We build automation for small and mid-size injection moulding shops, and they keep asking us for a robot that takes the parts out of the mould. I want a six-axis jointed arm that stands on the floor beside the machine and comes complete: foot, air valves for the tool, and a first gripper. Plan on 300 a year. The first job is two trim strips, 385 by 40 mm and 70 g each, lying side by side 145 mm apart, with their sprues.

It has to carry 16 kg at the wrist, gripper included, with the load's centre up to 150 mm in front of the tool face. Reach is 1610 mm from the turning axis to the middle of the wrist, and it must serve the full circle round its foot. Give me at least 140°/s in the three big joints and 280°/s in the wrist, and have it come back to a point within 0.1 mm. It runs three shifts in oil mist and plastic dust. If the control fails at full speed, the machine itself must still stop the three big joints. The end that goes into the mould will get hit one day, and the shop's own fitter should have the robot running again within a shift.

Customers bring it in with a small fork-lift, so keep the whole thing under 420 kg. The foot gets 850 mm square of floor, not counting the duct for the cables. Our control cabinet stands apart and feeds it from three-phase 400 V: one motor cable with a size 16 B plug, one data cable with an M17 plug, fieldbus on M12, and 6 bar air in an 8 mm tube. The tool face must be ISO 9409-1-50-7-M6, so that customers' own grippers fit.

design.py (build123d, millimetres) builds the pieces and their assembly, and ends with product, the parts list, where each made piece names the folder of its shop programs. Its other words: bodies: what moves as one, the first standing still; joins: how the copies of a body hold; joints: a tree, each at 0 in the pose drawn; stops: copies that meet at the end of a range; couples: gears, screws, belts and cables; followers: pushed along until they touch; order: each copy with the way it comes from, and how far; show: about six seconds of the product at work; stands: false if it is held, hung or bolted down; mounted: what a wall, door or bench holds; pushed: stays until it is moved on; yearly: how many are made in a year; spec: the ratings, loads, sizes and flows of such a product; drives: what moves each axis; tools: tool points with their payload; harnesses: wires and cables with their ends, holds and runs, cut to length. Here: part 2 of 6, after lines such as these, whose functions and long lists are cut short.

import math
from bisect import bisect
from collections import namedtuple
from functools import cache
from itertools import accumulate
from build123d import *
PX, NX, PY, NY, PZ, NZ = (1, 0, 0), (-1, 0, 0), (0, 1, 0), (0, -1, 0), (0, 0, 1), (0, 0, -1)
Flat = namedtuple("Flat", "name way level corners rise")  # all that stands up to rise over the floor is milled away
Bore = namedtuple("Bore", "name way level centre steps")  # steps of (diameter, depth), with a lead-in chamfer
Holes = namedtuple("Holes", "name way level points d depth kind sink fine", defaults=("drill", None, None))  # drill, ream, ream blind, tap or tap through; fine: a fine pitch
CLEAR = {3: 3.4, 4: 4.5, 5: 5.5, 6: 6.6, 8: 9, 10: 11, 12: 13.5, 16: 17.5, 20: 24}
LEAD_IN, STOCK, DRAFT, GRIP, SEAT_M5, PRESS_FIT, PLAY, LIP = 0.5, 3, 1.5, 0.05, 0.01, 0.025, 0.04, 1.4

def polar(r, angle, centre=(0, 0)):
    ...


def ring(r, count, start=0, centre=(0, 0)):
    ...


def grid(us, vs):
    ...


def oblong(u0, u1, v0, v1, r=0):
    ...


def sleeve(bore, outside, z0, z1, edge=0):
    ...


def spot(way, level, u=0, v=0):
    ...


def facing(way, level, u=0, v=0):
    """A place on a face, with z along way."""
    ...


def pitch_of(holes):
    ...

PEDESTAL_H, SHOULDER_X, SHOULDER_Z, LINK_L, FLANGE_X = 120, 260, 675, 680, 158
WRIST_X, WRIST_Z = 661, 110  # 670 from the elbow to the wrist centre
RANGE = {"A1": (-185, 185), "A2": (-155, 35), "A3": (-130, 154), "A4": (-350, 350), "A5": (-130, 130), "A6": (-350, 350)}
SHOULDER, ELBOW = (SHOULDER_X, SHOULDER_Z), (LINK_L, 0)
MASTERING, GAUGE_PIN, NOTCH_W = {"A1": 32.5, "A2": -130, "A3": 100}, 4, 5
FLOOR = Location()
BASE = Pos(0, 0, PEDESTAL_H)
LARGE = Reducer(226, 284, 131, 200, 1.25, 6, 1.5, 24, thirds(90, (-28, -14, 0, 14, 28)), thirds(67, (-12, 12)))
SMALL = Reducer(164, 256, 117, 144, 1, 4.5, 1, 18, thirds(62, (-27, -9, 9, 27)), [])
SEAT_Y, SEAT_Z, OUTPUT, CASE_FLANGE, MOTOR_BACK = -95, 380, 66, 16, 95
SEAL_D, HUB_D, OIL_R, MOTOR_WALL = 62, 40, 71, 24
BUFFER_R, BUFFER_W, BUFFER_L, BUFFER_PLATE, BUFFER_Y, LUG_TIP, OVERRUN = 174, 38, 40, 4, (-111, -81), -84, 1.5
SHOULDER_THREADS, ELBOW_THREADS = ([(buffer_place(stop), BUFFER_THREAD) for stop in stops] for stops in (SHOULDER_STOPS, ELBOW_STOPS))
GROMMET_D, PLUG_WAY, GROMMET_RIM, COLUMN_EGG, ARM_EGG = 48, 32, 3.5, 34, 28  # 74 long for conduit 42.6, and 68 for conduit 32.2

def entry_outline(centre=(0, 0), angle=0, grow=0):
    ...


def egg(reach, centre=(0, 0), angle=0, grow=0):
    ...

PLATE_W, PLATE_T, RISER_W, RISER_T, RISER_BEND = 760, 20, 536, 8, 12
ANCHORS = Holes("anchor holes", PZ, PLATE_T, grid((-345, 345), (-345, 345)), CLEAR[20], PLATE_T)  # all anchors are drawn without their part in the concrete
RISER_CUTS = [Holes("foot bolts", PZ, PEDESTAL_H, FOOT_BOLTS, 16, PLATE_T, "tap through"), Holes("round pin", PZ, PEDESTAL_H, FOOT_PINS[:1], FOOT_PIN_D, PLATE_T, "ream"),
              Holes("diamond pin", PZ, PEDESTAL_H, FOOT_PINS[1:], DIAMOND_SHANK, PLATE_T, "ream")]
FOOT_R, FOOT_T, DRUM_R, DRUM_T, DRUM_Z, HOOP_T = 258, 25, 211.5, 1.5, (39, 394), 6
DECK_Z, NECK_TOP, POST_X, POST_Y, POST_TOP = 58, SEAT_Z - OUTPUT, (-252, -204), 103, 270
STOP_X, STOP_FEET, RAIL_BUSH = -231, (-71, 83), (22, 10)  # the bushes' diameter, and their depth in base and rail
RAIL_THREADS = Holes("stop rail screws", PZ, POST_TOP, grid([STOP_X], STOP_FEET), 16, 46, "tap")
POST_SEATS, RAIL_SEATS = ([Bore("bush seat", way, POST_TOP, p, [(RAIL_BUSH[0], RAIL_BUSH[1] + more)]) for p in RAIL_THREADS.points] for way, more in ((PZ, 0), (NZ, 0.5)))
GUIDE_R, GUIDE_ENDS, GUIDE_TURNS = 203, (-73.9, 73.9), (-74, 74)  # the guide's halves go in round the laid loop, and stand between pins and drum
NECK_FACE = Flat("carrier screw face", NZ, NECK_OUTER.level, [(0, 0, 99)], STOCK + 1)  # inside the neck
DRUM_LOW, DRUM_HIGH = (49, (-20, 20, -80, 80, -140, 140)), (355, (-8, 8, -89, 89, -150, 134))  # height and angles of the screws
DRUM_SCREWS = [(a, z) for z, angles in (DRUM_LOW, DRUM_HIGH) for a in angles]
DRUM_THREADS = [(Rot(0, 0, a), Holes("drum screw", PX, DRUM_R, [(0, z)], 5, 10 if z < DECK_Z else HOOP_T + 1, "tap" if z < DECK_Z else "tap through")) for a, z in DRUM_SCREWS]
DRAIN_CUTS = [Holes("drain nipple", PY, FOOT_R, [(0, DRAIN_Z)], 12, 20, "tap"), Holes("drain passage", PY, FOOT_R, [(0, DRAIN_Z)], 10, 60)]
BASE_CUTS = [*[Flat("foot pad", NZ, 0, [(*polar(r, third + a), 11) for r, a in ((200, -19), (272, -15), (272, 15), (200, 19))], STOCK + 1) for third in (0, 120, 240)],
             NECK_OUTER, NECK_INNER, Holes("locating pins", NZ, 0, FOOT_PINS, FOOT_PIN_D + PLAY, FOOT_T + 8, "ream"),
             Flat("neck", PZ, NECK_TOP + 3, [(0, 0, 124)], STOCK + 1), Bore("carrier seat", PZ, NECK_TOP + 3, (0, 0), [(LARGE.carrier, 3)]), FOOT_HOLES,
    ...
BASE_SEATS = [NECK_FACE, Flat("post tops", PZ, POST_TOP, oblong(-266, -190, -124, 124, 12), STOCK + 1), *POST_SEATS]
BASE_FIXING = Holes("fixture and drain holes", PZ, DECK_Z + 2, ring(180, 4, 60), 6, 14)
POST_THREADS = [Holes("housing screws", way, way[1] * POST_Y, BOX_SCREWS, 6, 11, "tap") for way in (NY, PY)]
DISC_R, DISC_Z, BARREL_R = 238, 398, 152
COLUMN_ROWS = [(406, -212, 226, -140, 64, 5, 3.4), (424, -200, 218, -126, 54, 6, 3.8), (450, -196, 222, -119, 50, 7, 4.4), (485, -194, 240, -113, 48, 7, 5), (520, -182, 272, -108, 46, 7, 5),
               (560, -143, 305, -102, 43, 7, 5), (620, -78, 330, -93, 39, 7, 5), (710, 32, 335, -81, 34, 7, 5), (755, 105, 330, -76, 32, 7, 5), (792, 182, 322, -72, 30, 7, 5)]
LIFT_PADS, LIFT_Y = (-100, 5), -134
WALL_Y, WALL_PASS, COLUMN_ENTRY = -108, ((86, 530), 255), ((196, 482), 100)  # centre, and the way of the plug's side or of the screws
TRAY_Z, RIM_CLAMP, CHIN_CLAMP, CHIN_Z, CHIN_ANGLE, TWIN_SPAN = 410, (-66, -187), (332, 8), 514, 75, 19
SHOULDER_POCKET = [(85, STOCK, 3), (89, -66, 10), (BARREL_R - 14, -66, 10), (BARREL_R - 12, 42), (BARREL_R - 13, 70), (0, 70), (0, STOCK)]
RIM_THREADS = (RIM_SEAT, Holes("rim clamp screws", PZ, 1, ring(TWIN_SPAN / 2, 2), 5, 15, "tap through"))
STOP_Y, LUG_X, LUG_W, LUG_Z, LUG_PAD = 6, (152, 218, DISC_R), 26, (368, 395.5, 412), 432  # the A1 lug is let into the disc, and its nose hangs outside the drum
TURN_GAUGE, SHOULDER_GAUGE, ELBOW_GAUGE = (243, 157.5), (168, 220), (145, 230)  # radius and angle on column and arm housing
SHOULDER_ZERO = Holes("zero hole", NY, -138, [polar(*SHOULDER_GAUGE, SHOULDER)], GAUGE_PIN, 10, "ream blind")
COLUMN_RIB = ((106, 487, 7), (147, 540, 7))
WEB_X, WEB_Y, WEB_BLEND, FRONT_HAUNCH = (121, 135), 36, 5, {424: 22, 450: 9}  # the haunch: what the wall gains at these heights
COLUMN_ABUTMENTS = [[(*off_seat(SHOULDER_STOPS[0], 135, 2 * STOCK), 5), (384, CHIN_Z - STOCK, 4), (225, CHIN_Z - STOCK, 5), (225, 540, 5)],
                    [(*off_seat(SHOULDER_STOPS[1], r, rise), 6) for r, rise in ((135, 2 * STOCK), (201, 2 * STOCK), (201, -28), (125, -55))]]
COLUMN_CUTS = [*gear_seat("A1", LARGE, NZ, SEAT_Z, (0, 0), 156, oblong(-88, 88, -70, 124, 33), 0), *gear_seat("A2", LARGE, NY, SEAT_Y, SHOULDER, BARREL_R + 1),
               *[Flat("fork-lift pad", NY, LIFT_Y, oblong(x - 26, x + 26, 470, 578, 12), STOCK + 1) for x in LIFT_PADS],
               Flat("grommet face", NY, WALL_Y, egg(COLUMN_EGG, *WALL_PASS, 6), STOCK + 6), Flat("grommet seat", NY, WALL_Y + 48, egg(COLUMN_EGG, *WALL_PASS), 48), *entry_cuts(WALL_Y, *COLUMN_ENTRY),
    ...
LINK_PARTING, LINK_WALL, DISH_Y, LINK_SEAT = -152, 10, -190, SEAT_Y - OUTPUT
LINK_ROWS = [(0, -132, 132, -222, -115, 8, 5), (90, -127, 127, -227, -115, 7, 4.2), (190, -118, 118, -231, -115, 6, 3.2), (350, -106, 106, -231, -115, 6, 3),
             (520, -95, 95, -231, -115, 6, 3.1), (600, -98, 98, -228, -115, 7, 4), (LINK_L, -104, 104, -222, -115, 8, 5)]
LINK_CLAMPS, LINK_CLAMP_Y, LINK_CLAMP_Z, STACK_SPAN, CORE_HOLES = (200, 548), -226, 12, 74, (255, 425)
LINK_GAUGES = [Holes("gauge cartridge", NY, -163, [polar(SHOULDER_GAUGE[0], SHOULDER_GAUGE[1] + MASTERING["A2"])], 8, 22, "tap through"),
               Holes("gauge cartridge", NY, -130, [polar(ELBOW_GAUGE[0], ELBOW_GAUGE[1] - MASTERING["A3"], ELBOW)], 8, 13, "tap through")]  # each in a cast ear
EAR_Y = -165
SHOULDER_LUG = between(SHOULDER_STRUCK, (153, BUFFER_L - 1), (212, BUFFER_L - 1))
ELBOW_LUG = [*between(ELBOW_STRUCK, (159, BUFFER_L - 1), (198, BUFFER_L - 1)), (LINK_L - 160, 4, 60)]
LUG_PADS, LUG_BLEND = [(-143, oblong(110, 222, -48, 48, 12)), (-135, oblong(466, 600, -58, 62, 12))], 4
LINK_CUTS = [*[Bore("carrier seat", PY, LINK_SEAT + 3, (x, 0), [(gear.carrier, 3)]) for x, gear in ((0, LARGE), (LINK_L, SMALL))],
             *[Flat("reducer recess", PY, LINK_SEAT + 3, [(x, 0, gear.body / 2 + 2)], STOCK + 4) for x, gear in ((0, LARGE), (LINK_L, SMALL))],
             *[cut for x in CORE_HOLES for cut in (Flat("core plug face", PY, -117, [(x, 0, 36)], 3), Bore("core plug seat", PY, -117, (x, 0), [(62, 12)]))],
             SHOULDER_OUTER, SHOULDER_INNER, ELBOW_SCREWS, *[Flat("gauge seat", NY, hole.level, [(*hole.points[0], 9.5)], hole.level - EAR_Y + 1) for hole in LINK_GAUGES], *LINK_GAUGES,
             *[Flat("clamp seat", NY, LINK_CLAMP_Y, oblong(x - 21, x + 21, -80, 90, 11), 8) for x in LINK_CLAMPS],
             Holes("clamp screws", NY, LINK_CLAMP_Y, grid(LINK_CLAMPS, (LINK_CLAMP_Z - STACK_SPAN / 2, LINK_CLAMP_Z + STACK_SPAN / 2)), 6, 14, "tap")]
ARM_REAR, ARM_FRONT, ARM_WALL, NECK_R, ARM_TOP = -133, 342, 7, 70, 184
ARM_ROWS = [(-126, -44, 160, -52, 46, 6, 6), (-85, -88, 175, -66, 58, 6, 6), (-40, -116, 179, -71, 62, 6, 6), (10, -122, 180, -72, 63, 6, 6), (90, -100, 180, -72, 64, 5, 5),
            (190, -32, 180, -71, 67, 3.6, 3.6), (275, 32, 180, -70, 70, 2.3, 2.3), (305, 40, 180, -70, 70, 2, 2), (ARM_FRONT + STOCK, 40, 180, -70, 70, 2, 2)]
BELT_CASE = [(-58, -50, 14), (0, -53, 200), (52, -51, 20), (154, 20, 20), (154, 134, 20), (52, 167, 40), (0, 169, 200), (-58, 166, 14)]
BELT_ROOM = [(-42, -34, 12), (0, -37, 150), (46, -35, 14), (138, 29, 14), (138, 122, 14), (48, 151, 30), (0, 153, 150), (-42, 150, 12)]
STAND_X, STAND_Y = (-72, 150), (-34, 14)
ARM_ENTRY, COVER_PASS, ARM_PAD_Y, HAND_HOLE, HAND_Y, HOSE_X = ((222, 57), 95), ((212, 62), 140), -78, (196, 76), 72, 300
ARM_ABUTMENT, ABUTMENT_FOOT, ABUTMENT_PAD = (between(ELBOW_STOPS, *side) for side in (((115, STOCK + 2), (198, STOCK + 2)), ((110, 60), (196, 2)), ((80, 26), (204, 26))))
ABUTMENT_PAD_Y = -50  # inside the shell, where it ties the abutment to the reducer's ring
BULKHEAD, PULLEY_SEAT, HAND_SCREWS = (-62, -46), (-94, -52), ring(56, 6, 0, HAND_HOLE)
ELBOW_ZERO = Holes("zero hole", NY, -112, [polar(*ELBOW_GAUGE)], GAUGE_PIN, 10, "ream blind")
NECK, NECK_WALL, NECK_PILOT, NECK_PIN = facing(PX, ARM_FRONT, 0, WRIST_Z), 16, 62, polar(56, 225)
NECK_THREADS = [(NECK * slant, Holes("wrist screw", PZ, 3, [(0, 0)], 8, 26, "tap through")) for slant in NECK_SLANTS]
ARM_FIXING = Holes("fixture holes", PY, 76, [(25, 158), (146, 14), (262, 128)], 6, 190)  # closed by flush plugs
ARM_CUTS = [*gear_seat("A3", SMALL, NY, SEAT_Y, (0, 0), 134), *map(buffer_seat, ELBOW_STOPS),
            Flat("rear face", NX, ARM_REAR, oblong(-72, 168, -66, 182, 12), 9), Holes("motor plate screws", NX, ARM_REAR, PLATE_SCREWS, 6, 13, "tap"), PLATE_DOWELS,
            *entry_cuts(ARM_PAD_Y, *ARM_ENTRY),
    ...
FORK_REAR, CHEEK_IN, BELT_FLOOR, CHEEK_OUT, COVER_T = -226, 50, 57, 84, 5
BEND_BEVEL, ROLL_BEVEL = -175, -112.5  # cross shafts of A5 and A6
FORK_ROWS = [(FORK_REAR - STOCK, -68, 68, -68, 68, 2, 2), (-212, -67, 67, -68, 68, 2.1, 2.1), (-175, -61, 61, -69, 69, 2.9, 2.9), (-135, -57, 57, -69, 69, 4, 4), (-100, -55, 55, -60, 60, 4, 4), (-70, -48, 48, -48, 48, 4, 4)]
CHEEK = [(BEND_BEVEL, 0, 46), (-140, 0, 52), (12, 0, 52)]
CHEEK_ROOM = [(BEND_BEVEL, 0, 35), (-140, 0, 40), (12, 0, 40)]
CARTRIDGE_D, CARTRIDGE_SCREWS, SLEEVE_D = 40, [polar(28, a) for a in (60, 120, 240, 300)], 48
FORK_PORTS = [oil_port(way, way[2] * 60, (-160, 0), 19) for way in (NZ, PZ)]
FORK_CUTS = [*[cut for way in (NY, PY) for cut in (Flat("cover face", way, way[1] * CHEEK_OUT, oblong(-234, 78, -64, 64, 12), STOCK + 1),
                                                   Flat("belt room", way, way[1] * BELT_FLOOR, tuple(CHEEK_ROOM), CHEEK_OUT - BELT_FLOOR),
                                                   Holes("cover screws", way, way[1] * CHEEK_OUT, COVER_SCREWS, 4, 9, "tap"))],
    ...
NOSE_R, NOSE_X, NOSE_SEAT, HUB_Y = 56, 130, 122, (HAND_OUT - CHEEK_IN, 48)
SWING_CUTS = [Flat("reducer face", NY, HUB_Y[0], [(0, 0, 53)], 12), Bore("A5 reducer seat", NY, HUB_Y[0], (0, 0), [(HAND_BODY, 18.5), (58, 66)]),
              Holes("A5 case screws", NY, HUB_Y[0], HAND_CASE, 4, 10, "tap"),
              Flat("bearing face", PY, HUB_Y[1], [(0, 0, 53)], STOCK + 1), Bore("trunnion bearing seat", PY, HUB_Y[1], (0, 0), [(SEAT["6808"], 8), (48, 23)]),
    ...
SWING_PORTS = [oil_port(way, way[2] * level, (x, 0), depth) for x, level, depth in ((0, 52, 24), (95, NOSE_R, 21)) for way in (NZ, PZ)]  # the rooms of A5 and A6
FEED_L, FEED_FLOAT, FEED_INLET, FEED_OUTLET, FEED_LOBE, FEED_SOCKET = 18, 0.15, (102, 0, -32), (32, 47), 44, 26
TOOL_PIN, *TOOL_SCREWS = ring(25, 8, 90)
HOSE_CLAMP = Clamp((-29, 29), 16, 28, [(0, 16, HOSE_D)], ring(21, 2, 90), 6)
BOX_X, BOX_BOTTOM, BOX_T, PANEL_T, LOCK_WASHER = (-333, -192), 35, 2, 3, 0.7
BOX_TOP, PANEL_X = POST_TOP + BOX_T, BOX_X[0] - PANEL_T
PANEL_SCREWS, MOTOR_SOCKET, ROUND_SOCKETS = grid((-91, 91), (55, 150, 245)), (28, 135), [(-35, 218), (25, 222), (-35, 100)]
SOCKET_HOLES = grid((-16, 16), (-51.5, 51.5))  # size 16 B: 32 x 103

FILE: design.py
SOCKET_SCREWS, MOTOR_GLANDS, SOCKET_BACK = [(MOTOR_SOCKET[0] + u, MOTOR_SOCKET[1] + v) for u, v in SOCKET_HOLES], [(7.5 * (-1) ** n, 12.5 * (n - 2.5)) for n in range(6)], (26, 42)
# The motor cable socket and the fieldbus socket belong to the cable set, and so go into the panel from behind
SOCKET_NOSE, SOCKET_THREADS = (21, 45), Holes("panel screws", PZ, -PANEL_T, SOCKET_HOLES, 4, 7, "tap through")
RDC_AT, RDC_SIZE, RDC_FLOOR, BOARD_SIZE, BOARD_RISE, BOARD_T = (-292, 170), (128, 136, 42), 5, (104, 112), 30, 1.6
RDC = BASE * facing(NY, -POST_Y - BOX_T, *RDC_AT)
RDC_WINDOW, RDC_SCREWS, LID_SCREWS, BOARD_SCREWS = (-20, 24, -61, 61), grid((-30, 33), (-30, 30)), grid((-57, 57), (-61, 61)), grid((-42, 42), (-46, 46))
BOARD_CORNER, BOARD_HOLE, BOARD_PLUGS = 12, 3.2, [(2 + 9 * (-1) ** n, 16 * (n - 3)) for n in range(7)]  # staggered, so that a socket spanner goes on each gland
RDC_OUTLINE = oblong(-RDC_SIZE[0] / 2, RDC_SIZE[0] / 2, -RDC_SIZE[1] / 2, RDC_SIZE[1] / 2, 6)
RDC_ROOM, RIM_STOCK, LID_GASKET_T = oblong(-60, 60, -64, 64, 22), 5.5, 1
RDC_PARTING = RDC_SIZE[2] + RIM_STOCK - 0.7  # the gate lies in the rim's stock
RDC_GLANDS = Holes("cable glands", NZ, 0, BOARD_PLUGS, 12, RDC_FLOOR, "tap through", fine=1.5)  # they seal the box and earth each cable's screen all round
RDC_CUTS = [*[Flat(name, way, level, oblong(-78, 78, -82, 82, 12), stock + 1) for name, way, level, stock in (("back", NZ, 0, STOCK), ("rim", PZ, RDC_SIZE[2], RIM_STOCK))],
            Holes("box screws", PZ, RDC_FLOOR, RDC_SCREWS, CLEAR[4], RDC_FLOOR), Holes("board posts", PZ, RDC_FLOOR, BOARD_SCREWS, 3, RDC_FLOOR, "tap through"),
            Holes("lid screws", PZ, RDC_SIZE[2], LID_SCREWS, 4, 9, "tap")]
ROOF_POSTS, ROOF_Z = [(-300, -72), (-292, -28)], 342

# ---- A1 stop. The lug tips a dog over in its pocket, and the dog lies against the pocket's wall at 186 degrees.
# At full speed, reach and load the robot brings 500 J. The dog takes them by bending 25 degrees under 41 kN, and is then renewed; the lug's nose yields at 63 kN.
RAIL_X, RAIL_T, RAIL_L, RAIL_Z, RAIL_HUMP = -239, 50, 192, (292, 332), 112  # RAIL_Z: the tops of its feet and of its hump
DOG_X, DOG_Z, DOG_L, DOG_W, DOG_T, DOG_SWING, DOG_PLAY = -242, 292, 104, 22, 24, 34, 0.2
DOG_PIVOT, DOG_SHOULDER = facing(PX, DOG_X, STOP_Y, DOG_Z), (12, 16)
# The rail carries the zero hole of A1. It stands bare on the base's posts; two bushes round its screws locate it within 0.1 and bear the 41 kN with 135 MPa.
RAIL_BUSH_D = (RAIL_BUSH[0] + PLAY, RAIL_BUSH[0] - 2 * PLAY)  # tight in the base, sliding in the rail
RAIL_BUSH_PROFILE = [(8.5, -RAIL_BUSH[1]), (RAIL_BUSH_D[0] / 2, -RAIL_BUSH[1], -0.5), (RAIL_BUSH_D[0] / 2, 0), (RAIL_BUSH_D[1] / 2, 0), (RAIL_BUSH_D[1] / 2, RAIL_BUSH[1], -0.5), (8.5, RAIL_BUSH[1])]
TONGUE_Y = (-49, 61)  # the connector housing's top runs on under the rail, between its feet
RAIL_OUTLINE = [(STOP_Y + side * y, z, r) for side in (1, -1)
                for y, z, r in ((RAIL_L / 2, POST_TOP - STOCK, 2), (RAIL_L / 2, RAIL_Z[0] + STOCK, 3), (RAIL_HUMP / 2, RAIL_Z[0] + STOCK, 4), (RAIL_HUMP / 2, RAIL_Z[1], 3))[::side]]
DOG_POCKET = [(*polar(reach, 90 - side * DOG_SWING, (STOP_Y, DOG_Z - DOG_W / 2 / math.sin(math.radians(DOG_SWING)))), r) for side, reach, r in ((0, 0, DOG_W / 2), (1, 90, 6), (-1, 90, 6))]
RAIL_CUTS = [Holes("foot screws", PZ, RAIL_Z[0], RAIL_THREADS.points, CLEAR[16], RAIL_Z[0] - POST_TOP),
             Holes("zero hole", PZ, RAIL_Z[1], [polar(TURN_GAUGE[0], TURN_GAUGE[1] + MASTERING["A1"])], GAUGE_PIN, 6, "ream blind"),
             Flat("sole", NZ, POST_TOP, oblong(RAIL_X - 38, RAIL_X + 38, STOP_Y - RAIL_L / 2 - 8, STOP_Y + RAIL_L / 2 + 8, 11), STOCK + 1),
             *[Flat("screw seat", PZ, RAIL_Z[0], [(*p, 14)], STOCK + 1) for p in RAIL_THREADS.points],
             *RAIL_SEATS, Flat("relief", NZ, BOX_TOP + 0.5, oblong(RAIL_X - 38, RAIL_X + 38, TONGUE_Y[0] - 2, TONGUE_Y[1] + 2, 11), BOX_T + 0.5),
             *[Flat(name, PX, DOG_X, corners, RAIL_X + RAIL_T / 2 - DOG_X) for name, corners in (("dog pocket", DOG_POCKET), ("dog foot", [(STOP_Y, DOG_Z, DOG_W / 2 + DOG_PLAY)]))],
             Holes("dog pivot", PX, DOG_X, [(STOP_Y, DOG_Z)], 10, DOG_X - RAIL_X + RAIL_T / 2, "tap through")]

# ---- Floor duct
DUCT_X, DUCT_Y, DUCT_H, DUCT_T, DUCT_FLOOR_T = (-640, -435), (-120, 378), 45, 2, 1.5
# Its bend turns a quarter round, in two mitres, and the next length of duct plugs into the open end
DUCT_W, DUCT_END, DUCT_SIDE, DUCT_MITRES = DUCT_X[1] - DUCT_X[0], -750, -436, (102, 120)  # the outer wall's y beyond the bend; the inner and the outer mitre


def duct_walls(inset):
    """The bend's outline, inside its walls."""
    inner, outer, slip = (DUCT_X[0] + inset, DUCT_SIDE + DUCT_W - inset), (DUCT_X[1] - inset, DUCT_SIDE + inset), inset * (2 - 2 ** 0.5)
    walls = [[(x, DUCT_Y[0] - 1), (x, y + mitre), (x - mitre, y), (DUCT_END, y)] for (x, y), mitre in ((inner, DUCT_MITRES[0] + slip), (outer, DUCT_MITRES[1] - slip))]
    return walls[0] + walls[1][::-1]


DUCT_BEND, DUCT_FLOOR = duct_walls(5), [(DUCT_X[0] + 2.5, DUCT_Y[1]), *duct_walls(2.5)[1:-1], (DUCT_X[1] - 2.5, DUCT_Y[1])]
DUCT_POST = [(0, 0), (4, 0), (4, DUCT_FLOOR_T), (7, DUCT_FLOOR_T), (7, DUCT_H - DUCT_T), (3, DUCT_H - DUCT_T), (3, 28), (0, 28)]
DUCT_MOUTH, DUCT_SCREWS = (-70, 150), [(-622, -90), (-455, 340), (-715, -400), (-500, -230)]

# ---- Valve box, on the arm
VALVE_X, VALVE_Y, VALVE_Z, VALVE_FLOOR, HOOD_END, HOOD_T = (-148, 205), (-75, 65), (262, 353), 274, 170, 1.5
TUBE_AT, TUBE_END, STAND_T, STAND_STEP = (34, 303), 324, 4, -44
STAND_TOPS = grid([x + STAND_STEP for x in STAND_X], STAND_Y)
END_SCREWS, HOOD_SCREWS = grid((-142, 187), (-60, 50)), grid((-142, 164), (292, 332))
UNIT_SCREWS, VALVE_PORTS, PORT_L = grid((-57, 123), (-52, 42)), [(20, -52), (70, -52)], 10
TUBE_HOLES = Holes("flange screws", PZ, 5, ring(26, 4, 45), CLEAR[4], 5)
VALVE_GROOVES = [Flat("edge groove", way, y - 2 * way[1], tuple((x + out, VALVE_Z[0] + 6, 2) for x, out in zip(VALVE_X, (-3, 3))), 2) for way, y in zip((NY, PY), VALVE_Y)]
FRONT_GROOVES = [Flat("edge groove", way, y - 2 * way[1], tuple((VALVE_X[1] - 12, z, 2) for z in (VALVE_FLOOR - 3, VALVE_Z[1] + 3)), 2) for way, y in zip((NY, PY), VALVE_Y)]
VALVE_PLATE_CUTS = [Holes("stand screws", PZ, VALVE_FLOOR, STAND_TOPS, CLEAR[6], 12, sink=(11, 7)), Holes("end wall screws", PZ, VALVE_FLOOR, END_SCREWS, CLEAR[5], 12),
                    Holes("valve screws", PZ, VALVE_FLOOR, UNIT_SCREWS, 4, 12, "tap through"), Holes("ports", PZ, VALVE_FLOOR, VALVE_PORTS, 22, 12)]
WALL_CUTS = [[Holes("floor screws", NZ, VALVE_FLOOR, END_SCREWS[k:k + 2], 5, 10, "tap"),
              *[Holes("hood screws", way, y - way[1] * HOOD_T, HOOD_SCREWS[k:k + 2], 4, 8, "tap") for way, y in zip((NY, PY), VALVE_Y)]] for k in (0, 2)]
FRONT_CUTS = [Bore("hose passage", PX, VALVE_X[1], TUBE_AT, [(26, 48)]), Holes("tube screws", PX, VALVE_X[1], ring(26, 4, 45, TUBE_AT), 4, 9, "tap")]
TUBE_L, PLUG_END, GLAND_SEAT, GLAND_L = TUBE_END - VALVE_X[1], Pos(0, 0, 132) * Rot(0, 0, -6), 12, 26
GLAND_BENDS = [Pos(0, 0, 14) * Rot(0, angle, 0) for angle in (45, 30)]  # on the tool plug, and on the feed-through
TUBE_PROFILE = [(12.5, 0, -0.5), (31, 0, -0.5), (31, 5, -0.5), (20, 5), (20, TUBE_L, -0.5), (14.8, TUBE_L), (14.8, TUBE_L + 3), (16, TUBE_L + 3), (16, TUBE_L + 13, -1), (12.5, TUBE_L + 13, -0.5)]

# ---- Gripper, from the flange's face
CHANGER_R, CHANGER_T, BAR, BEAM_END, BRACE_END, CROSS_L = 86, 10, 30, 535, 168, 80
BEAM_START, CHANGER_SCREWS, BRACKET_HOLE = 2 * CHANGER_T, grid((-64, 64), (-27, 27)), 24
CROSS_ARMS = [(195, -1), (225, 1), (420, -1), (450, 1)]  # x, side
# Under each cross arm hangs a suction head. One screw draws a twin clamp on to two arms and against the hanger; one arm carries the cup, the other a pin on which the moulding rests.
HANGER_Y, HANGER_SIDES, HANGER_SCREWS, HANGER_END, SLANTS = 45, (-18, 18), (-11, 11), -96, (0, 0, 28, 28)
ROD_D, ROD_PITCH, ROD_CLAMP, ROD_CLAMP_Z, ROD_GAP = 14, 22, (30, 46, 9), -58, 0.5
CUP_Y, (UPPER_ROD, LOWER_ROD) = HANGER_Y + HANGER_SIDES[1] + ROD_CLAMP[2] + ROD_GAP, (ROD_CLAMP_Z + side * ROD_PITCH / 2 for side in (1, -1))
Head = namedtuple("Head", "x z rod toward")  # z of its tip and of its arm, and the way along x in which that arm runs
CUPS = [Head(163, -136, LOWER_ROD, 1), Head(178, -134, LOWER_ROD, 1), Head(440, -117, UPPER_ROD, -1), Head(455, -134, LOWER_ROD, -1)]
RESTS = [Head(136, -138.8, UPPER_ROD, 1), Head(151, -134, UPPER_ROD, 1), Head(360, -122.5, LOWER_ROD, 1), Head(384, -134, UPPER_ROD, 1)]
ARM_LENGTHS, ARM_HEAD, CUP_PORT = (92, 60), 11, (0, -17, 40)
HOSE_CLAMP_X, HOLDER_X, HOLDER_BOLTS, CROSS_OFFSET = 98, (126, 496), (-21, 21), 18
NIPPERS = [(HOLDER_X[0] - CROSS_OFFSET, 1, -86), (HOLDER_X[1], -1, -26)]  # x, side, z of the body's top
STEM_L, EJECTOR_SCREWS, DISTRIBUTOR_X, DISTRIBUTOR_H = 72, (345, 400), 463, 42
DISTRIBUTOR_PORTS = [facing(PZ, DISTRIBUTOR_H, 17, 3), facing(PZ, DISTRIBUTOR_H, 3, -3), facing(PY, 16, 3, 14)]  # in, and out to the front and the rear sprue gripper
MASTER_HOLES = Holes("flange screws", PZ, CHANGER_T, TOOL_SCREWS, CLEAR[6], CHANGER_T, sink=(11, 6.5))
# A pilot centres the tool plate and a pin clocks it. The knob's tip enters the pin's groove, and holds the gripper while its four screws go in
CHANGER_PILOT, LOCK_PIN = (30, 4), (0, 70)
MASTER_CUTS = [MASTER_HOLES, Holes("dowel", PZ, CHANGER_T, [TOOL_PIN], 6 + PLAY, CHANGER_T, "ream"), Holes("tool plate screws", PZ, CHANGER_T, CHANGER_SCREWS, 6, CHANGER_T, "tap through"),
               Bore("pilot seat", PZ, CHANGER_T, (0, 0), [(CHANGER_PILOT[0], CHANGER_PILOT[1] + 0.5)]), Holes("locking pin", PZ, CHANGER_T, [LOCK_PIN], 10, CHANGER_T, "ream"),
               Bore("feed-through", PZ, CHANGER_T, FEED_OUTLET, [(FEED_LOBE, CHANGER_T + 0.5)])]
KNOB_THREAD = Holes("knob", PY, CHANGER_R, [(0, CHANGER_T / 2)], 5, 12, "tap through")
LOCK_PIN_PROFILE = [(0, 0.5), (5 - PLAY / 2, 0.5, -0.5), (5 - PLAY / 2, 3), (3.5, 3), (3.5, 7), (5 - PLAY / 2, 7), (5 - PLAY / 2, CHANGER_T + 0.5), (5.02, CHANGER_T + 1), (5.02, BEAM_START, -0.5), (0, BEAM_START)]
BEAM_SCREW = Holes("beam screw", NZ, -CHANGER_PILOT[1], [(0, 0)], CLEAR[8], CHANGER_T + CHANGER_PILOT[1], sink=(15, 5 + CHANGER_PILOT[1]))
TOOL_PLATE_CUTS = [BEAM_SCREW, Holes("plate screws", NZ, 0, CHANGER_SCREWS, CLEAR[6], CHANGER_T), Holes("bracket screws", NZ, 0, ring(BAR / 2 + BRACKET_HOLE, 2, 90), 6, CHANGER_T, "tap through"),
                   Bore("feed-through", NZ, 0, FEED_OUTLET, [(FEED_SOCKET + 2, CHANGER_T + 0.5)]), Holes("locking pin", NZ, 0, [LOCK_PIN], 10, CHANGER_T, "ream")]
MASTER_PROFILE = [(0, -5), (15.75 - PLAY / 2, -5, -0.5), (15.75 - PLAY / 2, 0), (CHANGER_R, 0, -2), (CHANGER_R, CHANGER_T, -0.5), (0, CHANGER_T)]
TOOL_PLATE_PROFILE = [(0, -CHANGER_PILOT[1]), ((CHANGER_PILOT[0] - PLAY) / 2, -CHANGER_PILOT[1], -0.5), ((CHANGER_PILOT[0] - PLAY) / 2, 0), (CHANGER_R, 0, -0.5), (CHANGER_R, CHANGER_T, -2), (0, CHANGER_T)]
HOSE_BOLTS = Holes("hose clamp bolts", NY, -BAR / 2, [(HOSE_CLAMP_X + v, 0) for _, v in HOSE_CLAMP.screws], CLEAR[6], BAR)
REAR_BOLTS, FRONT_BOLTS = ([(x + v, 0) for v in HOLDER_BOLTS] for x in HOLDER_X)
BEAM_CUTS = [Holes("end thread", NX, BEAM_START, [(0, 0)], 8, 17, "tap"), Holes("cross arm screws", NY, -BAR / 2, [(x, 0) for x, _ in CROSS_ARMS], CLEAR[8], BAR), HOSE_BOLTS,
             Holes("holder bolts", NY, -BAR / 2, FRONT_BOLTS, CLEAR[6], BAR),
             Holes("upright bolts", PZ, BAR / 2, REAR_BOLTS + grid((BEAM_START + BRACKET_HOLE, *EJECTOR_SCREWS, DISTRIBUTOR_X), [0]), CLEAR[6], BAR)]
BRACE_CUTS = [HOSE_BOLTS]
CROSS_CUTS = [Holes("end thread", NX, BAR / 2, [(0, 0)], 8, 17, "tap"), Holes("hanger bolts", PZ, BAR / 2, [(HANGER_Y + v, 0) for v in HANGER_SCREWS], CLEAR[6], BAR)]
HOLDER_CUTS = [Holes("stem", PZ, 15, [(0, 0)], ROD_D + PLAY, 30, "ream"), Holes("bolts", NY, -15, grid(HOLDER_BOLTS, [0]), 6, 11, "tap through"), Holes("set screw", PY, 12, [(0, 0)], 6, 6, "tap through")]
CUP_ARM_CUTS = [Holes("plunger", PX, ARM_HEAD, [(0, 0)], 10, 2 * ARM_HEAD, "tap through")]


def cup_arm_profile(length):
    return [(0, -ARM_HEAD), (ARM_HEAD, -ARM_HEAD, -1), (ARM_HEAD, ARM_HEAD, -1), (ROD_D / 2, ARM_HEAD), (ROD_D / 2, length, -1), (0, length)]


def hanger_x(slant, z):
    return (z + BAR / 2) * math.tan(math.radians(slant))


def hanger_outline(slant):
    return [(hanger_x(slant, z) + side * BAR / 2, z, r) for side in (-1, 1) for z, r in ((HANGER_END, 3), (-BAR / 2, 2))[::side]]


def hanger_cuts(slant):
    return [Holes("bolts", PZ, -BAR / 2, grid([0], HANGER_SCREWS), 6, 11, "tap"),
            *[Flat("groove", way, y - 3 * way[1], tuple((hanger_x(slant, z), z, 4) for z in (-BAR / 2 - 8, HANGER_END + 8)), 3) for way, y in zip((NY, PY), HANGER_SIDES)],
            Holes("clamp screw", NY, HANGER_SIDES[0] + 3, [(hanger_x(slant, ROD_CLAMP_Z), ROD_CLAMP_Z)], CLEAR[6], HANGER_SIDES[1] - HANGER_SIDES[0] - 6)]


# ---- Sketches and features that the pieces share
def outline(way, level, corners):
    """A flat face. A list holds corners (u, v, fillet), or one circle; a tuple holds circles on a line, or in a closed round, which the face wraps."""
    at = lambda p: spot(way, level, p.X, p.Y)
    if len(corners) == 1:
        return Face(Wire.make_circle(corners[0][2], Plane(facing(way, level, *corners[0][:2]))))
    if isinstance(corners, tuple):
        circles, turns = list(corners[:-1] if corners[0] == corners[-1] else corners + corners[-2:0:-1]), []
        leave = [math.atan2(b[1] - a[1], b[0] - a[0]) - math.acos((a[2] - b[2]) / math.dist(a[:2], b[:2])) for a, b in zip(circles, circles[1:] + circles[:1])]
        for k, (u, v, r) in enumerate(circles):
            sweep = (leave[k] - leave[k - 1]) % math.tau
            turns.append([Vector(*polar(r, math.degrees(leave[k - 1] + f * sweep), (u, v))) for f in (0, 0.5, 1)])
    else:
        points, turns = [Vector(*c[:2]) for c in corners], []
        for k, p in enumerate(points):
            r = corners[k][2] if len(corners[k]) > 2 else 0
            a, b = (points[k - 1] - p).normalized(), (points[(k + 1) % len(points)] - p).normalized()
            half = math.radians(a.get_angle(b)) / 2
            if r > 0:
                turns.append([p + a * (r / math.tan(half)), p + (a + b).normalized() * (r / math.sin(half) - r), p + b * (r / math.tan(half))])
            else:
                turns.append([p - a * r, p - b * r] if r else [p])  # a negative fillet is a chamfer
    edges = []
    for turn, following in zip(turns, turns[1:] + turns[:1]):
        if len(turn) > 1:
            edges.append((Edge.make_three_point_arc if len(turn) == 3 else Edge.make_line)(*map(at, turn)))
        if (following[0] - turn[-1]).length > 1e-6:
            edges.append(Edge.make_line(at(turn[-1]), at(following[0])))
    face = Face(Wire(edges))
    return face if face.normal_at().dot(Vector(way)) > 0 else -face


def prism(way, start, end, corners, taper=0, mode=Mode.ADD):
    """An outline extruded from the coordinate start to end, narrowing by taper degrees."""
    toward = tuple(abs(c) * (1 if end > start else -1) for c in way)
    return extrude(outline(toward, start, corners), abs(end - start), dir=toward, taper=taper, mode=mode)


def turned(profile, at=FLOOR, mode=Mode.ADD):
    """A profile of (radius, z, fillet) revolved about the z axis of at."""
    return revolve(at * outline(PY, 0, profile), Axis(at), mode=mode)


def boss(way, level, centre, r, length, mode=Mode.ADD):
    """A drafted round boss whose top, of radius r, is at level."""
    return turned([(0, 0), (r, 0, 2), (r + length * math.tan(math.radians(2 * DRAFT)), -length), (0, -length)], facing(way, level, *centre), mode)


def hole_profile(holes):
    r, depth = holes.d / 2, holes.depth
    mouth = [(holes.sink[0] / 2, 0), (holes.sink[0] / 2, -holes.sink[1]), (r, -holes.sink[1])] if holes.sink else [(r, 0)]
    if holes.kind not in ("tap", "ream blind"):
        return [(0, 0), *mouth, (r, -depth), (0, -depth)]
    core, drilled = (r - pitch_of(holes) / 2, depth + 3 * pitch_of(holes)) if holes.kind == "tap" else (r, depth + 2)
    return [(0, 0), *mouth, *[(r, -depth), (core, -depth)] * (core < r), (core, -drilled), (0, -drilled - core * math.tan(math.radians(20)))]


def bore_profile(bore):
    profile, top = [(0, 0)], 0
    for d, depth in bore.steps:
        profile += [(d / 2 + LEAD_IN, -top), (d / 2, -top - LEAD_IN), (d / 2, -depth)] if top < 30 else [(d / 2, -top), (d / 2, -depth)]
        top = depth
    return [*profile, (0, -top)]


def machine(cuts):
    """Takes flats, bores and holes out of the piece in hand."""
    for cut in cuts:
        slant, cut = cut if len(cut) == 2 else (FLOOR, cut)
        if isinstance(cut, Flat):
            prism(cut.way, cut.level, cut.level + sum(cut.way) * cut.rise, cut.corners, mode=Mode.SUBTRACT)
        elif isinstance(cut, Bore):
            turned(bore_profile(cut), facing(cut.way, cut.level, *cut.centre), Mode.SUBTRACT)
        else:
            hole = turned(hole_profile(cut), mode=Mode.PRIVATE)
            add([slant * facing(cut.way, cut.level, *p) * hole for p in cut.points], mode=Mode.SUBTRACT)


def section(along, s, w0, w1, y0, y1, far, near, mid):
    """A rounded outline across a casting, widest at the parting y = mid and drafted to both sides of it."""
    w, half, edges = (w0 + w1) / 2, (w1 - w0) / 2, []
    point = lambda s, w, y: Vector(s, y, w) if along == PX else Vector(w, y, s)
    for high, power in ((y1 - mid, far), (y0 - mid, near)):
        lean = min(math.tan(math.radians(DRAFT)) * abs(high), 0.6 * half) * min(1, power - 2)
        turns = [k * math.pi / 400 for k in range(401)]
        rise = [abs(math.sin(t)) ** (2 / power) if 0 < k < 400 else 0 for k, t in enumerate(turns)]
        fine = [point(s, w + (half - lean * r) * math.copysign(abs(math.cos(t)) ** (2 / power), math.cos(t)), mid + high * r) for t, r in zip(turns, rise)]
        run = [0, *accumulate(math.hypot(((b - a).X + (b - a).Z) / half ** 0.5, (b - a).Y / abs(high) ** 0.5) for a, b in zip(fine, fine[1:]))]
        spots = [(bisect(run, d := run[-1] * k / 16) - 1, d) for k in range(1, 16)]
        points = [fine[0], *(fine[i] + (fine[i + 1] - fine[i]) * ((d - run[i]) / (run[i + 1] - run[i])) for i, d in spots), fine[-1]]
        ways = [point(0, -lean, side * high).normalized() * (points[1] - points[0]).length for side in (1, -1)]
        edges.append(Edge.make_spline(points, ways, parameters=list(range(17)), scale=False))
    return Wire(edges)


def even(rows, count):
    """Rows at even steps, on curves that pass through the given ones without overshooting."""
    steps = [math.hypot(b[0] - a[0], max(abs(v - u) for u, v in zip(a[1:5], b[1:5]))) for a, b in zip(rows, rows[1:])]
    rates = [[(v - u) / h for u, v in zip(a, b)] for a, b, h in zip(rows, rows[1:], steps)]
    slopes = [rates[0], *([2 * p * q / (p + q) if p * q > 0 else 0 for p, q in zip(a, b)] for a, b in zip(rates, rates[1:])), rates[-1]]
    out = []
    for i in range(count):
        s, k = i * sum(steps) / (count - 1), 0
        while k < len(steps) - 1 and s > steps[k]:
            s, k = s - steps[k], k + 1
        t, h = s / steps[k], steps[k]
        out.append([(1 + 2 * t) * (1 - t) ** 2 * a + t * (1 - t) ** 2 * h * p + t * t * (3 - 2 * t) * b + t * t * (t - 1) * h * q for a, b, p, q in zip(rows[k], rows[k + 1], slopes[k], slopes[k + 1])])
    return out


def body(rows, along=PX, mid=0, count=20):
    return Solid.make_loft([section(along, *row, mid) for row in even(rows, count)])


def inside(rows, wall):
    """The rows of the room behind a wall."""
    near = [(rows[max(k - 1, 0)], rows[min(k + 1, len(rows) - 1)]) for k in range(len(rows))]
    return [(r[0], *(r[i] + wall * math.hypot(1, (b[i] - a[i]) / (b[0] - a[0])) * (1 if i % 2 else -1) for i in range(1, 5)), *r[5:]) for r, (a, b) in zip(rows, near)]


def round_end(row, side, mid):
    """Rows that carry a section round the joint's axis."""
    s, _, r, y0, y1, far, near = row
    left = lambda f, n: (1 - f ** n) ** (1 / n)
    fuller = lambda f, n: 2 + (n - 2) * left(f, 2) ** 0.7
    return [(s + side * r * f, -r * left(f, 2), r * left(f, 2), mid + (y0 - mid) * left(f, near - 2.4 * f ** 12), mid + (y1 - mid) * left(f, far - 5 * f ** 12), fuller(f, far), fuller(f, near))
            for f in (math.sin(math.radians(a)) for a in (12, 24, 36, 48, 58, 67, 75, 81, 85))]


# ---- Castings: each is its outer body less its cores, then machined
@cache
def base_outside():
    with BuildPart() as p:
        turned([(0, 3), (FOOT_R, 3), (FOOT_R - 1, FOOT_T + 2, 5), (DRUM_R + 7, FOOT_T + 4, 6), (DRUM_R + 5, DRUM_Z[0], 2), (DRUM_R, DRUM_Z[0]), (DRUM_R - 0.4, DECK_Z, 3),
                (116, DECK_Z + 1, 20), (108, NECK_TOP + 3 + STOCK), (0, NECK_TOP + 3 + STOCK)])
        for angle in (0, 120, 240):
            prism(PZ, 3, -STOCK, [(*polar(r, angle + a), 6) for r, a in ((204, -14), (254, -14), (256, 0), (254, 14), (204, 14))], 5)
        prism(PZ, 3, FOOT_T + 8, oblong(-266, -196, -118, 118, 12), 3)
        for side, foot in zip((-1, 1), STOP_FEET):
            low, high = sorted((foot - side * 23, side * (POST_Y + 8)))
            prism(PZ, FOOT_T, POST_TOP + STOCK, oblong(POST_X[0] - 4, POST_X[1] + 12, low, high, 10), 1.1)
            prism(PY, side * POST_Y, side * 120, oblong(-270, -190, FOOT_T + 8, POST_TOP + 10), mode=Mode.SUBTRACT)
    return p.part


@cache
def base_room():
    with BuildPart() as p:
        turned([(0, -40), (195, -40), (200, 3), (198, DECK_Z - 9, 8), (109, DECK_Z - 8, 24), (100.5, NECK_FACE.level - STOCK, 3),
                (38, NECK_FACE.level - STOCK, 2), (34, NECK_FACE.level + 1, 2), (0, NECK_FACE.level + 1)])
    return p.part


def make_base_frame():
    with BuildPart() as p:
        add(base_outside())
        add(base_room(), mode=Mode.SUBTRACT)
        machine([*BASE_SEATS, *BASE_CUTS, BASE_FIXING, *POST_THREADS, *DRAIN_CUTS, *DRUM_THREADS[:6]])
    return p.part


def gear_room(gear):
    """The cored oil room between a reducer and its motor, with its prints."""
    r = gear.carrier / 2
    return [(0, 30), (r - 2, 30), (r, 0), (r - 1, -19, 2), (79, -24, 2), (78, MOTOR_WALL - MOTOR_BACK, 1.5), (20, MOTOR_WALL - MOTOR_BACK), (19, -MOTOR_BACK - 25), (0, -MOTOR_BACK - 25)]


@cache
def column_outside():
    with BuildPart() as p:
        prism(PZ, DISC_Z, DISC_Z + 20, ((-160, 0, 124), (0, 0, DISC_R)))
        prism(PX, -300, 300, [(-250, DISC_Z), (250, DISC_Z), (250, DISC_Z + 12), (0, DISC_Z + 17), (-250, DISC_Z + 12)], mode=Mode.INTERSECT)
        turned([(0, SEAT_Z - STOCK), (143, SEAT_Z - STOCK), (144, DISC_Z + 2), (0, DISC_Z + 2)])
        add(body(COLUMN_ROWS, PZ))
        boss(PZ, SEAT_Z + MOTOR_BACK + STOCK + 1, (0, 0), 85, 72)
        turned([(0, SEAT_Y - STOCK), (BARREL_R - 3, SEAT_Y - STOCK), (BARREL_R, 0), (BARREL_R - 1.5, 42, 6), (0, 42)], facing(PY, 0, *SHOULDER))
        for x in LIFT_PADS:
            prism(NY, -80, LIFT_Y - STOCK, oblong(x - 17, x + 17, 478, 568, 12), 2)
        for pad in (egg(COLUMN_EGG, *WALL_PASS, 8), entry_outline(*COLUMN_ENTRY, 4)):
            prism(NY, 0, WALL_Y - STOCK, pad, DRAFT)
        boss(NY, SHOULDER_ZERO.level - STOCK, SHOULDER_ZERO.points[0], 11, 55)
        prism(NY, -90, -122, COLUMN_RIB, 2)
        for y in (BUFFER_Y[1] - STOCK, 30):
            prism(PY, 0, y, [(284, CHIN_Z - STOCK, 3), (378, CHIN_Z - STOCK, 6), (366, 590), (290, 560)], DRAFT)
        for y in (-STOP_Y - 26, 16):
            prism(PY, 0, y, [(190, DISC_Z + 6), (231, DISC_Z + 6), (231, LUG_PAD - 2, 6), (190, LUG_PAD + 12)], DRAFT)
        for corners in COLUMN_ABUTMENTS:
            prism(NY, 0, BUFFER_Y[0], corners, DRAFT)
    return p.part


@cache
def column_room():
    """The open bay of the A1 motor"""
    with BuildPart() as p:
        add(body([(z, rear, front - FRONT_HAUNCH.get(z, 0), near, 110, *fullness) for z, rear, front, near, _, *fullness in inside(COLUMN_ROWS, 12)[1:-1]], PZ, count=14))
        prism(PY, -72, 100, oblong(-90, 90, SEAT_Z + MOTOR_BACK - 6, 800, 14))
        turned([(0, -130), (BARREL_R + 1, -130), (BARREL_R + 1, 130), (0, 130)], facing(PY, 0, *SHOULDER), Mode.SUBTRACT)
        boss(PZ, SEAT_Z + MOTOR_BACK + STOCK, (0, 0), 84, 70, Mode.SUBTRACT)
        prism(PZ, DISC_Z, LUG_PAD, oblong(LUG_X[0], LUG_X[2], -STOP_Y - 14, 14 - STOP_Y, 10), mode=Mode.SUBTRACT)
        prism(NY, WEB_Y, -130, oblong(*WEB_X, DISC_Z, SHOULDER_Z), mode=Mode.SUBTRACT)
        fillet(p.edges(Select.NEW), WEB_BLEND)
    return p.part.solids().sort_by(SortBy.VOLUME)[-1]

def make_column():
    with BuildPart() as p:
        add(column_outside())
        add(column_room(), mode=Mode.SUBTRACT)
        turned(SHOULDER_POCKET, facing(PY, 0, *SHOULDER), Mode.SUBTRACT)
        for place in (facing(NZ, SEAT_Z), facing(NY, SEAT_Y, *SHOULDER)):
            turned(gear_room(LARGE), place, Mode.SUBTRACT)
        machine([*COLUMN_CUTS, RIM_THREADS, *SHOULDER_THREADS])
    return p.part


@cache
def link_outside():
    with BuildPart() as p:
        add(body([*round_end(LINK_ROWS[0], -1, LINK_PARTING)[::-1], *LINK_ROWS, *round_end(LINK_ROWS[-1], 1, LINK_PARTING)], mid=LINK_PARTING, count=56))
        for corners in (SHOULDER_LUG, ELBOW_LUG):
            prism(PY, -124, LUG_TIP, corners, 2)
            fillet(p.edges(Select.NEW), LUG_BLEND)
        for x in LINK_CLAMPS:
            prism(NY, -200, LINK_CLAMP_Y - 2, oblong(x - 20, x + 20, LINK_CLAMP_Z - 50, LINK_CLAMP_Z + 50, 8), 3)
        for hole in LINK_GAUGES:
            x, z = hole.points[0]
            for y in (EAR_Y, hole.level + hole.depth):
                prism(PY, LINK_PARTING, y, ((x, z - 44, 26), (x, z, 14.5)), 2)
        for x, dish in ((0, 108), (LINK_L, 82)):
            turned([(0, DISH_Y - 4), (dish / 2.4, DISH_Y - 4, 6), (dish / 2.1, DISH_Y, 6), (dish - 4, DISH_Y, 6), (dish + 3, -240), (0, -240)], facing(PY, 0, x, 0), Mode.SUBTRACT)
    return p.part


def link_recess(x, gear):
    with BuildPart() as p:
        turned([(0, LINK_SEAT + 3 + STOCK), (gear.body / 2 + 3, LINK_SEAT + 3 + STOCK, 3), (gear.body / 2 + 5, -140), (gear.body / 2 + 3.5, -85), (0, -85)], facing(PY, 0, x, 0))
    return p.part


@cache
def link_room():
    with BuildPart() as p:
        add(body(inside(LINK_ROWS, LINK_WALL)[1:-1], mid=LINK_PARTING, count=10))
        for x, r in ((0, 130), (LINK_L, 99)):
            turned(sleeve(0, 2 * r, -240, -100), facing(PY, 0, x, 0), Mode.SUBTRACT)
        for centre in LINK_CUTS[-1].points:
            boss(PY, LINK_CLAMP_Y + 24, centre, 10, 30, Mode.SUBTRACT)
        for y, corners in LUG_PADS:
            prism(NY, -115, y, corners, 10, Mode.SUBTRACT)
        for x in CORE_HOLES:
            boss(PY, -75, (x, 0), 25, 65)
    return p.part


def make_link_arm():
    with BuildPart() as p:
        add(link_outside())
        add([link_room(), link_recess(0, LARGE), link_recess(LINK_L, SMALL)], mode=Mode.SUBTRACT)
        machine(LINK_CUTS)
    return p.part


def belt_case(corners, rear, front, mode=Mode.ADD):
    """The rear of the arm housing, which slopes into its side."""
    slope = prism(PZ, -70, 190, [(rear - 1, -70), (front, -70), (front, 50, 20), (front - 36, 160), (rear - 1, 160)], mode=Mode.PRIVATE)
    add(prism(PX, rear, front + 1, corners, mode=Mode.PRIVATE) & slope, mode=mode)


@cache
def arm_outside():
    with BuildPart() as p:
        add(body(ARM_ROWS, count=24))
        belt_case(BELT_CASE, ARM_REAR - 2 * STOCK, -68)
        turned([(0, SEAT_Y - STOCK), (132, SEAT_Y - STOCK), (134, -62, 8), (135, 0), (0, 0)], facing(PY, 0))
        turned([(0, 0), (135, 0), (133, 30, 20), (98, 68, 6), (0, 68)], facing(PY, 0))
        for y, corners in ((BUFFER_Y[0], ARM_ABUTMENT), (BUFFER_Y[1] - STOCK, ABUTMENT_FOOT)):
            prism(NY, -40, y, corners, DRAFT)
        prism(NY, ARM_PAD_Y + 55, ARM_PAD_Y - STOCK, entry_outline(*ARM_ENTRY, 2.5), DRAFT)
        boss(NY, ELBOW_ZERO.level - STOCK, ELBOW_ZERO.points[0], 9, STOCK - ELBOW_ZERO.level)
        prism(NY, 0, SEAT_Y + 2, tuple((*polar(r, ELBOW_GAUGE[1]), 12) for r in (ELBOW_GAUGE[0] - 15, ELBOW_GAUGE[0])), DRAFT)
        boss(PY, HAND_Y + STOCK, HAND_HOLE, 64, 50)
        prism(NY, -40, ARM_PAD_Y - STOCK, oblong(HOSE_X - 30, HOSE_X + 30, 96, 124, 10), 3)
        for x in STAND_X:
            for y in (-52, 32):
                prism(PY, 0, y, oblong(x - 22, x + 22, 150, ARM_TOP + 4, 5), DRAFT)
        turned([(0, STOCK), (83, STOCK, 3), (86, 125), (0, 125)], facing(PY, 0), Mode.SUBTRACT)
    return p.part


@cache
def arm_room():
    with BuildPart() as p:
        add(body([*inside(ARM_ROWS, ARM_WALL)[:-1], (ARM_FRONT - NECK_WALL, *inside(ARM_ROWS, ARM_WALL)[-1][1:])]))
        turned([(90, -66), (125, -66, 6), (127, 0), (125, 27, 14), (90, 61)], facing(PY, 0))
        prism(PX, -140, -112, oblong(-90, 90, -140, 200), mode=Mode.SUBTRACT)
        belt_case(BELT_ROOM, ARM_REAR - 40, -76)
        turned(sleeve(0, 55, 300, ARM_FRONT + 40), facing(PX, 0, 0, WRIST_Z))
        turned([(0, -100), (128, -100), (128, -66), (93, -58, 6), (93, 130), (0, 130)], facing(PY, 0), Mode.SUBTRACT)
        prism(PX, *BULKHEAD, oblong(-26, 26, 40, 200), mode=Mode.SUBTRACT)
        prism(PX, PULLEY_SEAT[0] - STOCK, BULKHEAD[1], [(0, WRIST_Z, 36)], mode=Mode.SUBTRACT)
        prism(PX, PULLEY_SEAT[0] - 2 * STOCK, BULKHEAD[1] + STOCK, [(0, WRIST_Z, 26)])
        prism(PY, -76, ABUTMENT_PAD_Y, ABUTMENT_PAD, 2 * DRAFT, Mode.SUBTRACT)
        boss(NY, HAND_Y - 20, HAND_HOLE, 63, 40, Mode.SUBTRACT)
        for centre in grid(STAND_X, STAND_Y):
            boss(NZ, ARM_TOP - 22, centre, 9, 25, Mode.SUBTRACT)
        boss(PY, HAND_Y + 35, HAND_HOLE, 45, 70)
    return p.part


def make_arm_housing():
    with BuildPart() as p:
        add(arm_outside())
        add(arm_room(), mode=Mode.SUBTRACT)
        turned(gear_room(SMALL), facing(NY, SEAT_Y), Mode.SUBTRACT)
        machine([*ARM_CUTS, ARM_FIXING, *NECK_THREADS, *ELBOW_THREADS])
    return p.part


@cache
def fork_outside():
    with BuildPart() as p:
        for side in (-1, 1):
            prism(PY, 0, side * (CHEEK_OUT + STOCK), tuple((u, v, r + 1.5) for u, v, r in CHEEK), 1.1)
        add(body(FORK_ROWS, count=10))
        for side in (-1, 1):
            prism(PY, side * (CHEEK_OUT + STOCK), side * (BELT_FLOOR + STOCK), tuple((u, v, r - STOCK) for u, v, r in CHEEK_ROOM), 3, Mode.SUBTRACT)
    return p.part


@cache
def fork_gap():
    """Between the cheeks, scooped out for the swing body at both ends of its travel."""
    with BuildPart() as p:
        prism(PY, -CHEEK_IN - 1, CHEEK_IN + 1, oblong(-66, 100, -90, 90, 10))
        for side in (-1, 1):
            turned([(0, 0), (50.5, 0), (50.5, 71), (NOSE_R + 2.5, 92), (NOSE_R + 2.5, 150), (0, 150)], Rot(0, side * (RANGE["A5"][1] + 1), 0) * facing(PX, 0))
        boss(PY, STOCK - CHEEK_IN, (0, 0), 34, 10, Mode.SUBTRACT)
    return p.part


@cache
def fork_room():
    with BuildPart() as p:
        prism(PY, -44, 44, [(-200, -42, 10), (-124, -42, 10), (-82, 0, 20), (-124, 42, 10), (-200, 42, 10)])
        fillet(p.faces().filter_by(Axis.Y).edges(), 5)
        turned(sleeve(0, SLEEVE_D - 8, FORK_REAR - 45, -190), facing(PX, 0))
        for way, x in ((NY, BEND_BEVEL), (PY, ROLL_BEVEL)):
            boss(way, way[1] * CHEEK_OUT, (x, 0), 15, 40)
    return p.part


def make_wrist_fork():
    with BuildPart() as p:
        add(fork_outside())
        add([fork_gap(), fork_room()], mode=Mode.SUBTRACT)
        machine(FORK_CUTS + FORK_PORTS)
    return p.part


@cache
def swing_outside():
    with BuildPart() as p:
        turned([(0, HUB_Y[0] - STOCK), (50.5, HUB_Y[0] - STOCK), (51.5, 0), (50, HUB_Y[1] + STOCK, 8), (0, HUB_Y[1] + STOCK)], facing(PY, 0))
        turned([(0, 0), (38, 0), (48, 44, 30), (48, 74, 12), (NOSE_R, 94, 12), (NOSE_R, NOSE_X + STOCK), (0, NOSE_X + STOCK)], facing(PX, 0))
    return p.part


@cache
def swing_room():
    with BuildPart() as p:
        turned([(0, -70), (33, -70), (35, -25, 3), (21, -24, 3), (20, 75), (0, 75)], facing(PY, 0))
        turned([(0, 0), (16, 0), (16, BELT_FLOOR + STOCK, 3), (33, BELT_FLOOR + STOCK, 3), (33, NOSE_X + 35), (0, NOSE_X + 35)], facing(PX, 0))
    return p.part


def make_swing_body():
    with BuildPart() as p:
        add(swing_outside())
        add(swing_room(), mode=Mode.SUBTRACT)
        machine(SWING_CUTS + SWING_PORTS)
    return p.part


# ---- Sheet metal
def bent(way, start, end, line, thickness, radius, mode=Mode.ADD):
    """A strip that follows line, with its thickness to the left, and runs from start to end along way."""
    points = [Vector(*p) for p in line]
    ways = [(b - a).normalized() for a, b in zip(points, points[1:])]
    lefts = [Vector(-w.Y, w.X) for w in ways]
    right, left = [], []
    for k, p in enumerate(points):
        before, after = lefts[max(k - 1, 0)], lefts[min(k, len(lefts) - 1)]
        q, turn = p + (before + after) * (thickness / (1 + before.dot(after))), before.cross(after).Z
        right.append((p.X, p.Y, (radius + thickness * (turn > 0)) * (abs(turn) > 1e-6)))
        left.append((q.X, q.Y, (radius + thickness * (turn < 0)) * (abs(turn) > 1e-6)))
    return prism(way, start, end, right + left[::-1], mode=mode)


def pierce(way, start, end, points, d):
    machine([Holes("holes", way, start, points, d, abs(end - start))])


def make_floor_plate():
    with BuildPart() as p:
        with BuildSketch():
            RectangleRounded(PLATE_W, PLATE_W, 4)
            with Locations(ANCHORS.points):
                Circle(ANCHORS.d / 2, mode=Mode.SUBTRACT)
        extrude(amount=PLATE_T)
    return p.part


RISER_LINE = [(-RISER_W / 2, 0), (-RISER_W / 2, -RISER_W / 2), (RISER_W / 2, -RISER_W / 2), (RISER_W / 2, 0)]


def make_riser_wall():
    with BuildPart() as p:
        bent(PZ, PLATE_T, PEDESTAL_H - PLATE_T, RISER_LINE, RISER_T, RISER_BEND)
    return p.part


def make_riser_top(cuts=RISER_CUTS):
    with BuildPart() as p:
        with BuildSketch(Plane.XY.offset(PEDESTAL_H - PLATE_T)):
            RectangleRounded(RISER_W, RISER_W, RISER_BEND + RISER_T)
            Circle(170, mode=Mode.SUBTRACT)
        extrude(amount=PLATE_T)
        machine(cuts)
    return p.part


DRUM_GAP, DRUM_NOTCH, HOOP_ENDS, HOOP_Z = 0.15, (149, BOX_TOP + 2), (125, 483), (DRUM_HIGH[0] - 10, DRUM_HIGH[0] + 10)  # angles and heights
DRUM_CORNERS = [(DRUM_GAP, DRUM_Z[0]), (DRUM_GAP, DRUM_Z[1]), (180 - DRUM_GAP, DRUM_Z[1]), (180 - DRUM_GAP, DRUM_NOTCH[1]), DRUM_NOTCH, (DRUM_NOTCH[0], DRUM_Z[0])]
GUIDE_T, GUIDE_Z = 8, (DECK_Z + 0.1, HOOP_Z[0] - 0.5)
GUARD_T, LID_T, ROOF_T, RIM_T = 4, 3, 8, 1.5


def make_drum_half(side):
    with BuildPart() as p:
        turned(sleeve(2 * DRUM_R, 2 * (DRUM_R + DRUM_T), *DRUM_Z))
        prism(PZ, *DRUM_Z, [(0, 0), *[polar(400, side * a) for a in (DRUM_GAP, 90, 180 - DRUM_GAP)]], mode=Mode.INTERSECT)
        prism(PZ, 0, DRUM_NOTCH[1], [(0, 0), polar(300, side * DRUM_NOTCH[0]), (-300, 0)], mode=Mode.SUBTRACT)
        machine([(Rot(0, 0, a), Holes("screw", PX, DRUM_R + 3, [(0, z)], CLEAR[6], 6)) for a, z in DRUM_SCREWS if a * side > 0])
    return p.part


def make_cable_guide():  # the cable loop slides on it
    with BuildPart() as p:
        turned(sleeve(2 * GUIDE_R, 2 * (GUIDE_R + GUIDE_T), *GUIDE_Z))
        prism(PZ, *GUIDE_Z, [(0, 0), *[polar(300, a) for a in (GUIDE_ENDS[0], 0, GUIDE_ENDS[1])]], mode=Mode.INTERSECT)
    return p.part


def make_drum_hoop():
    with BuildPart() as p:
        turned(sleeve(2 * (DRUM_R - HOOP_T), 2 * DRUM_R, *HOOP_Z))
        prism(PZ, *HOOP_Z, [(0, 0), *[polar(300, a) for a in HOOP_ENDS]], mode=Mode.SUBTRACT)
        machine(DRUM_THREADS[6:])
    return p.part


BOX_SIDE, BOX_LIP, BOX_LIP_TOP = POST_Y + BOX_T, 82, 260
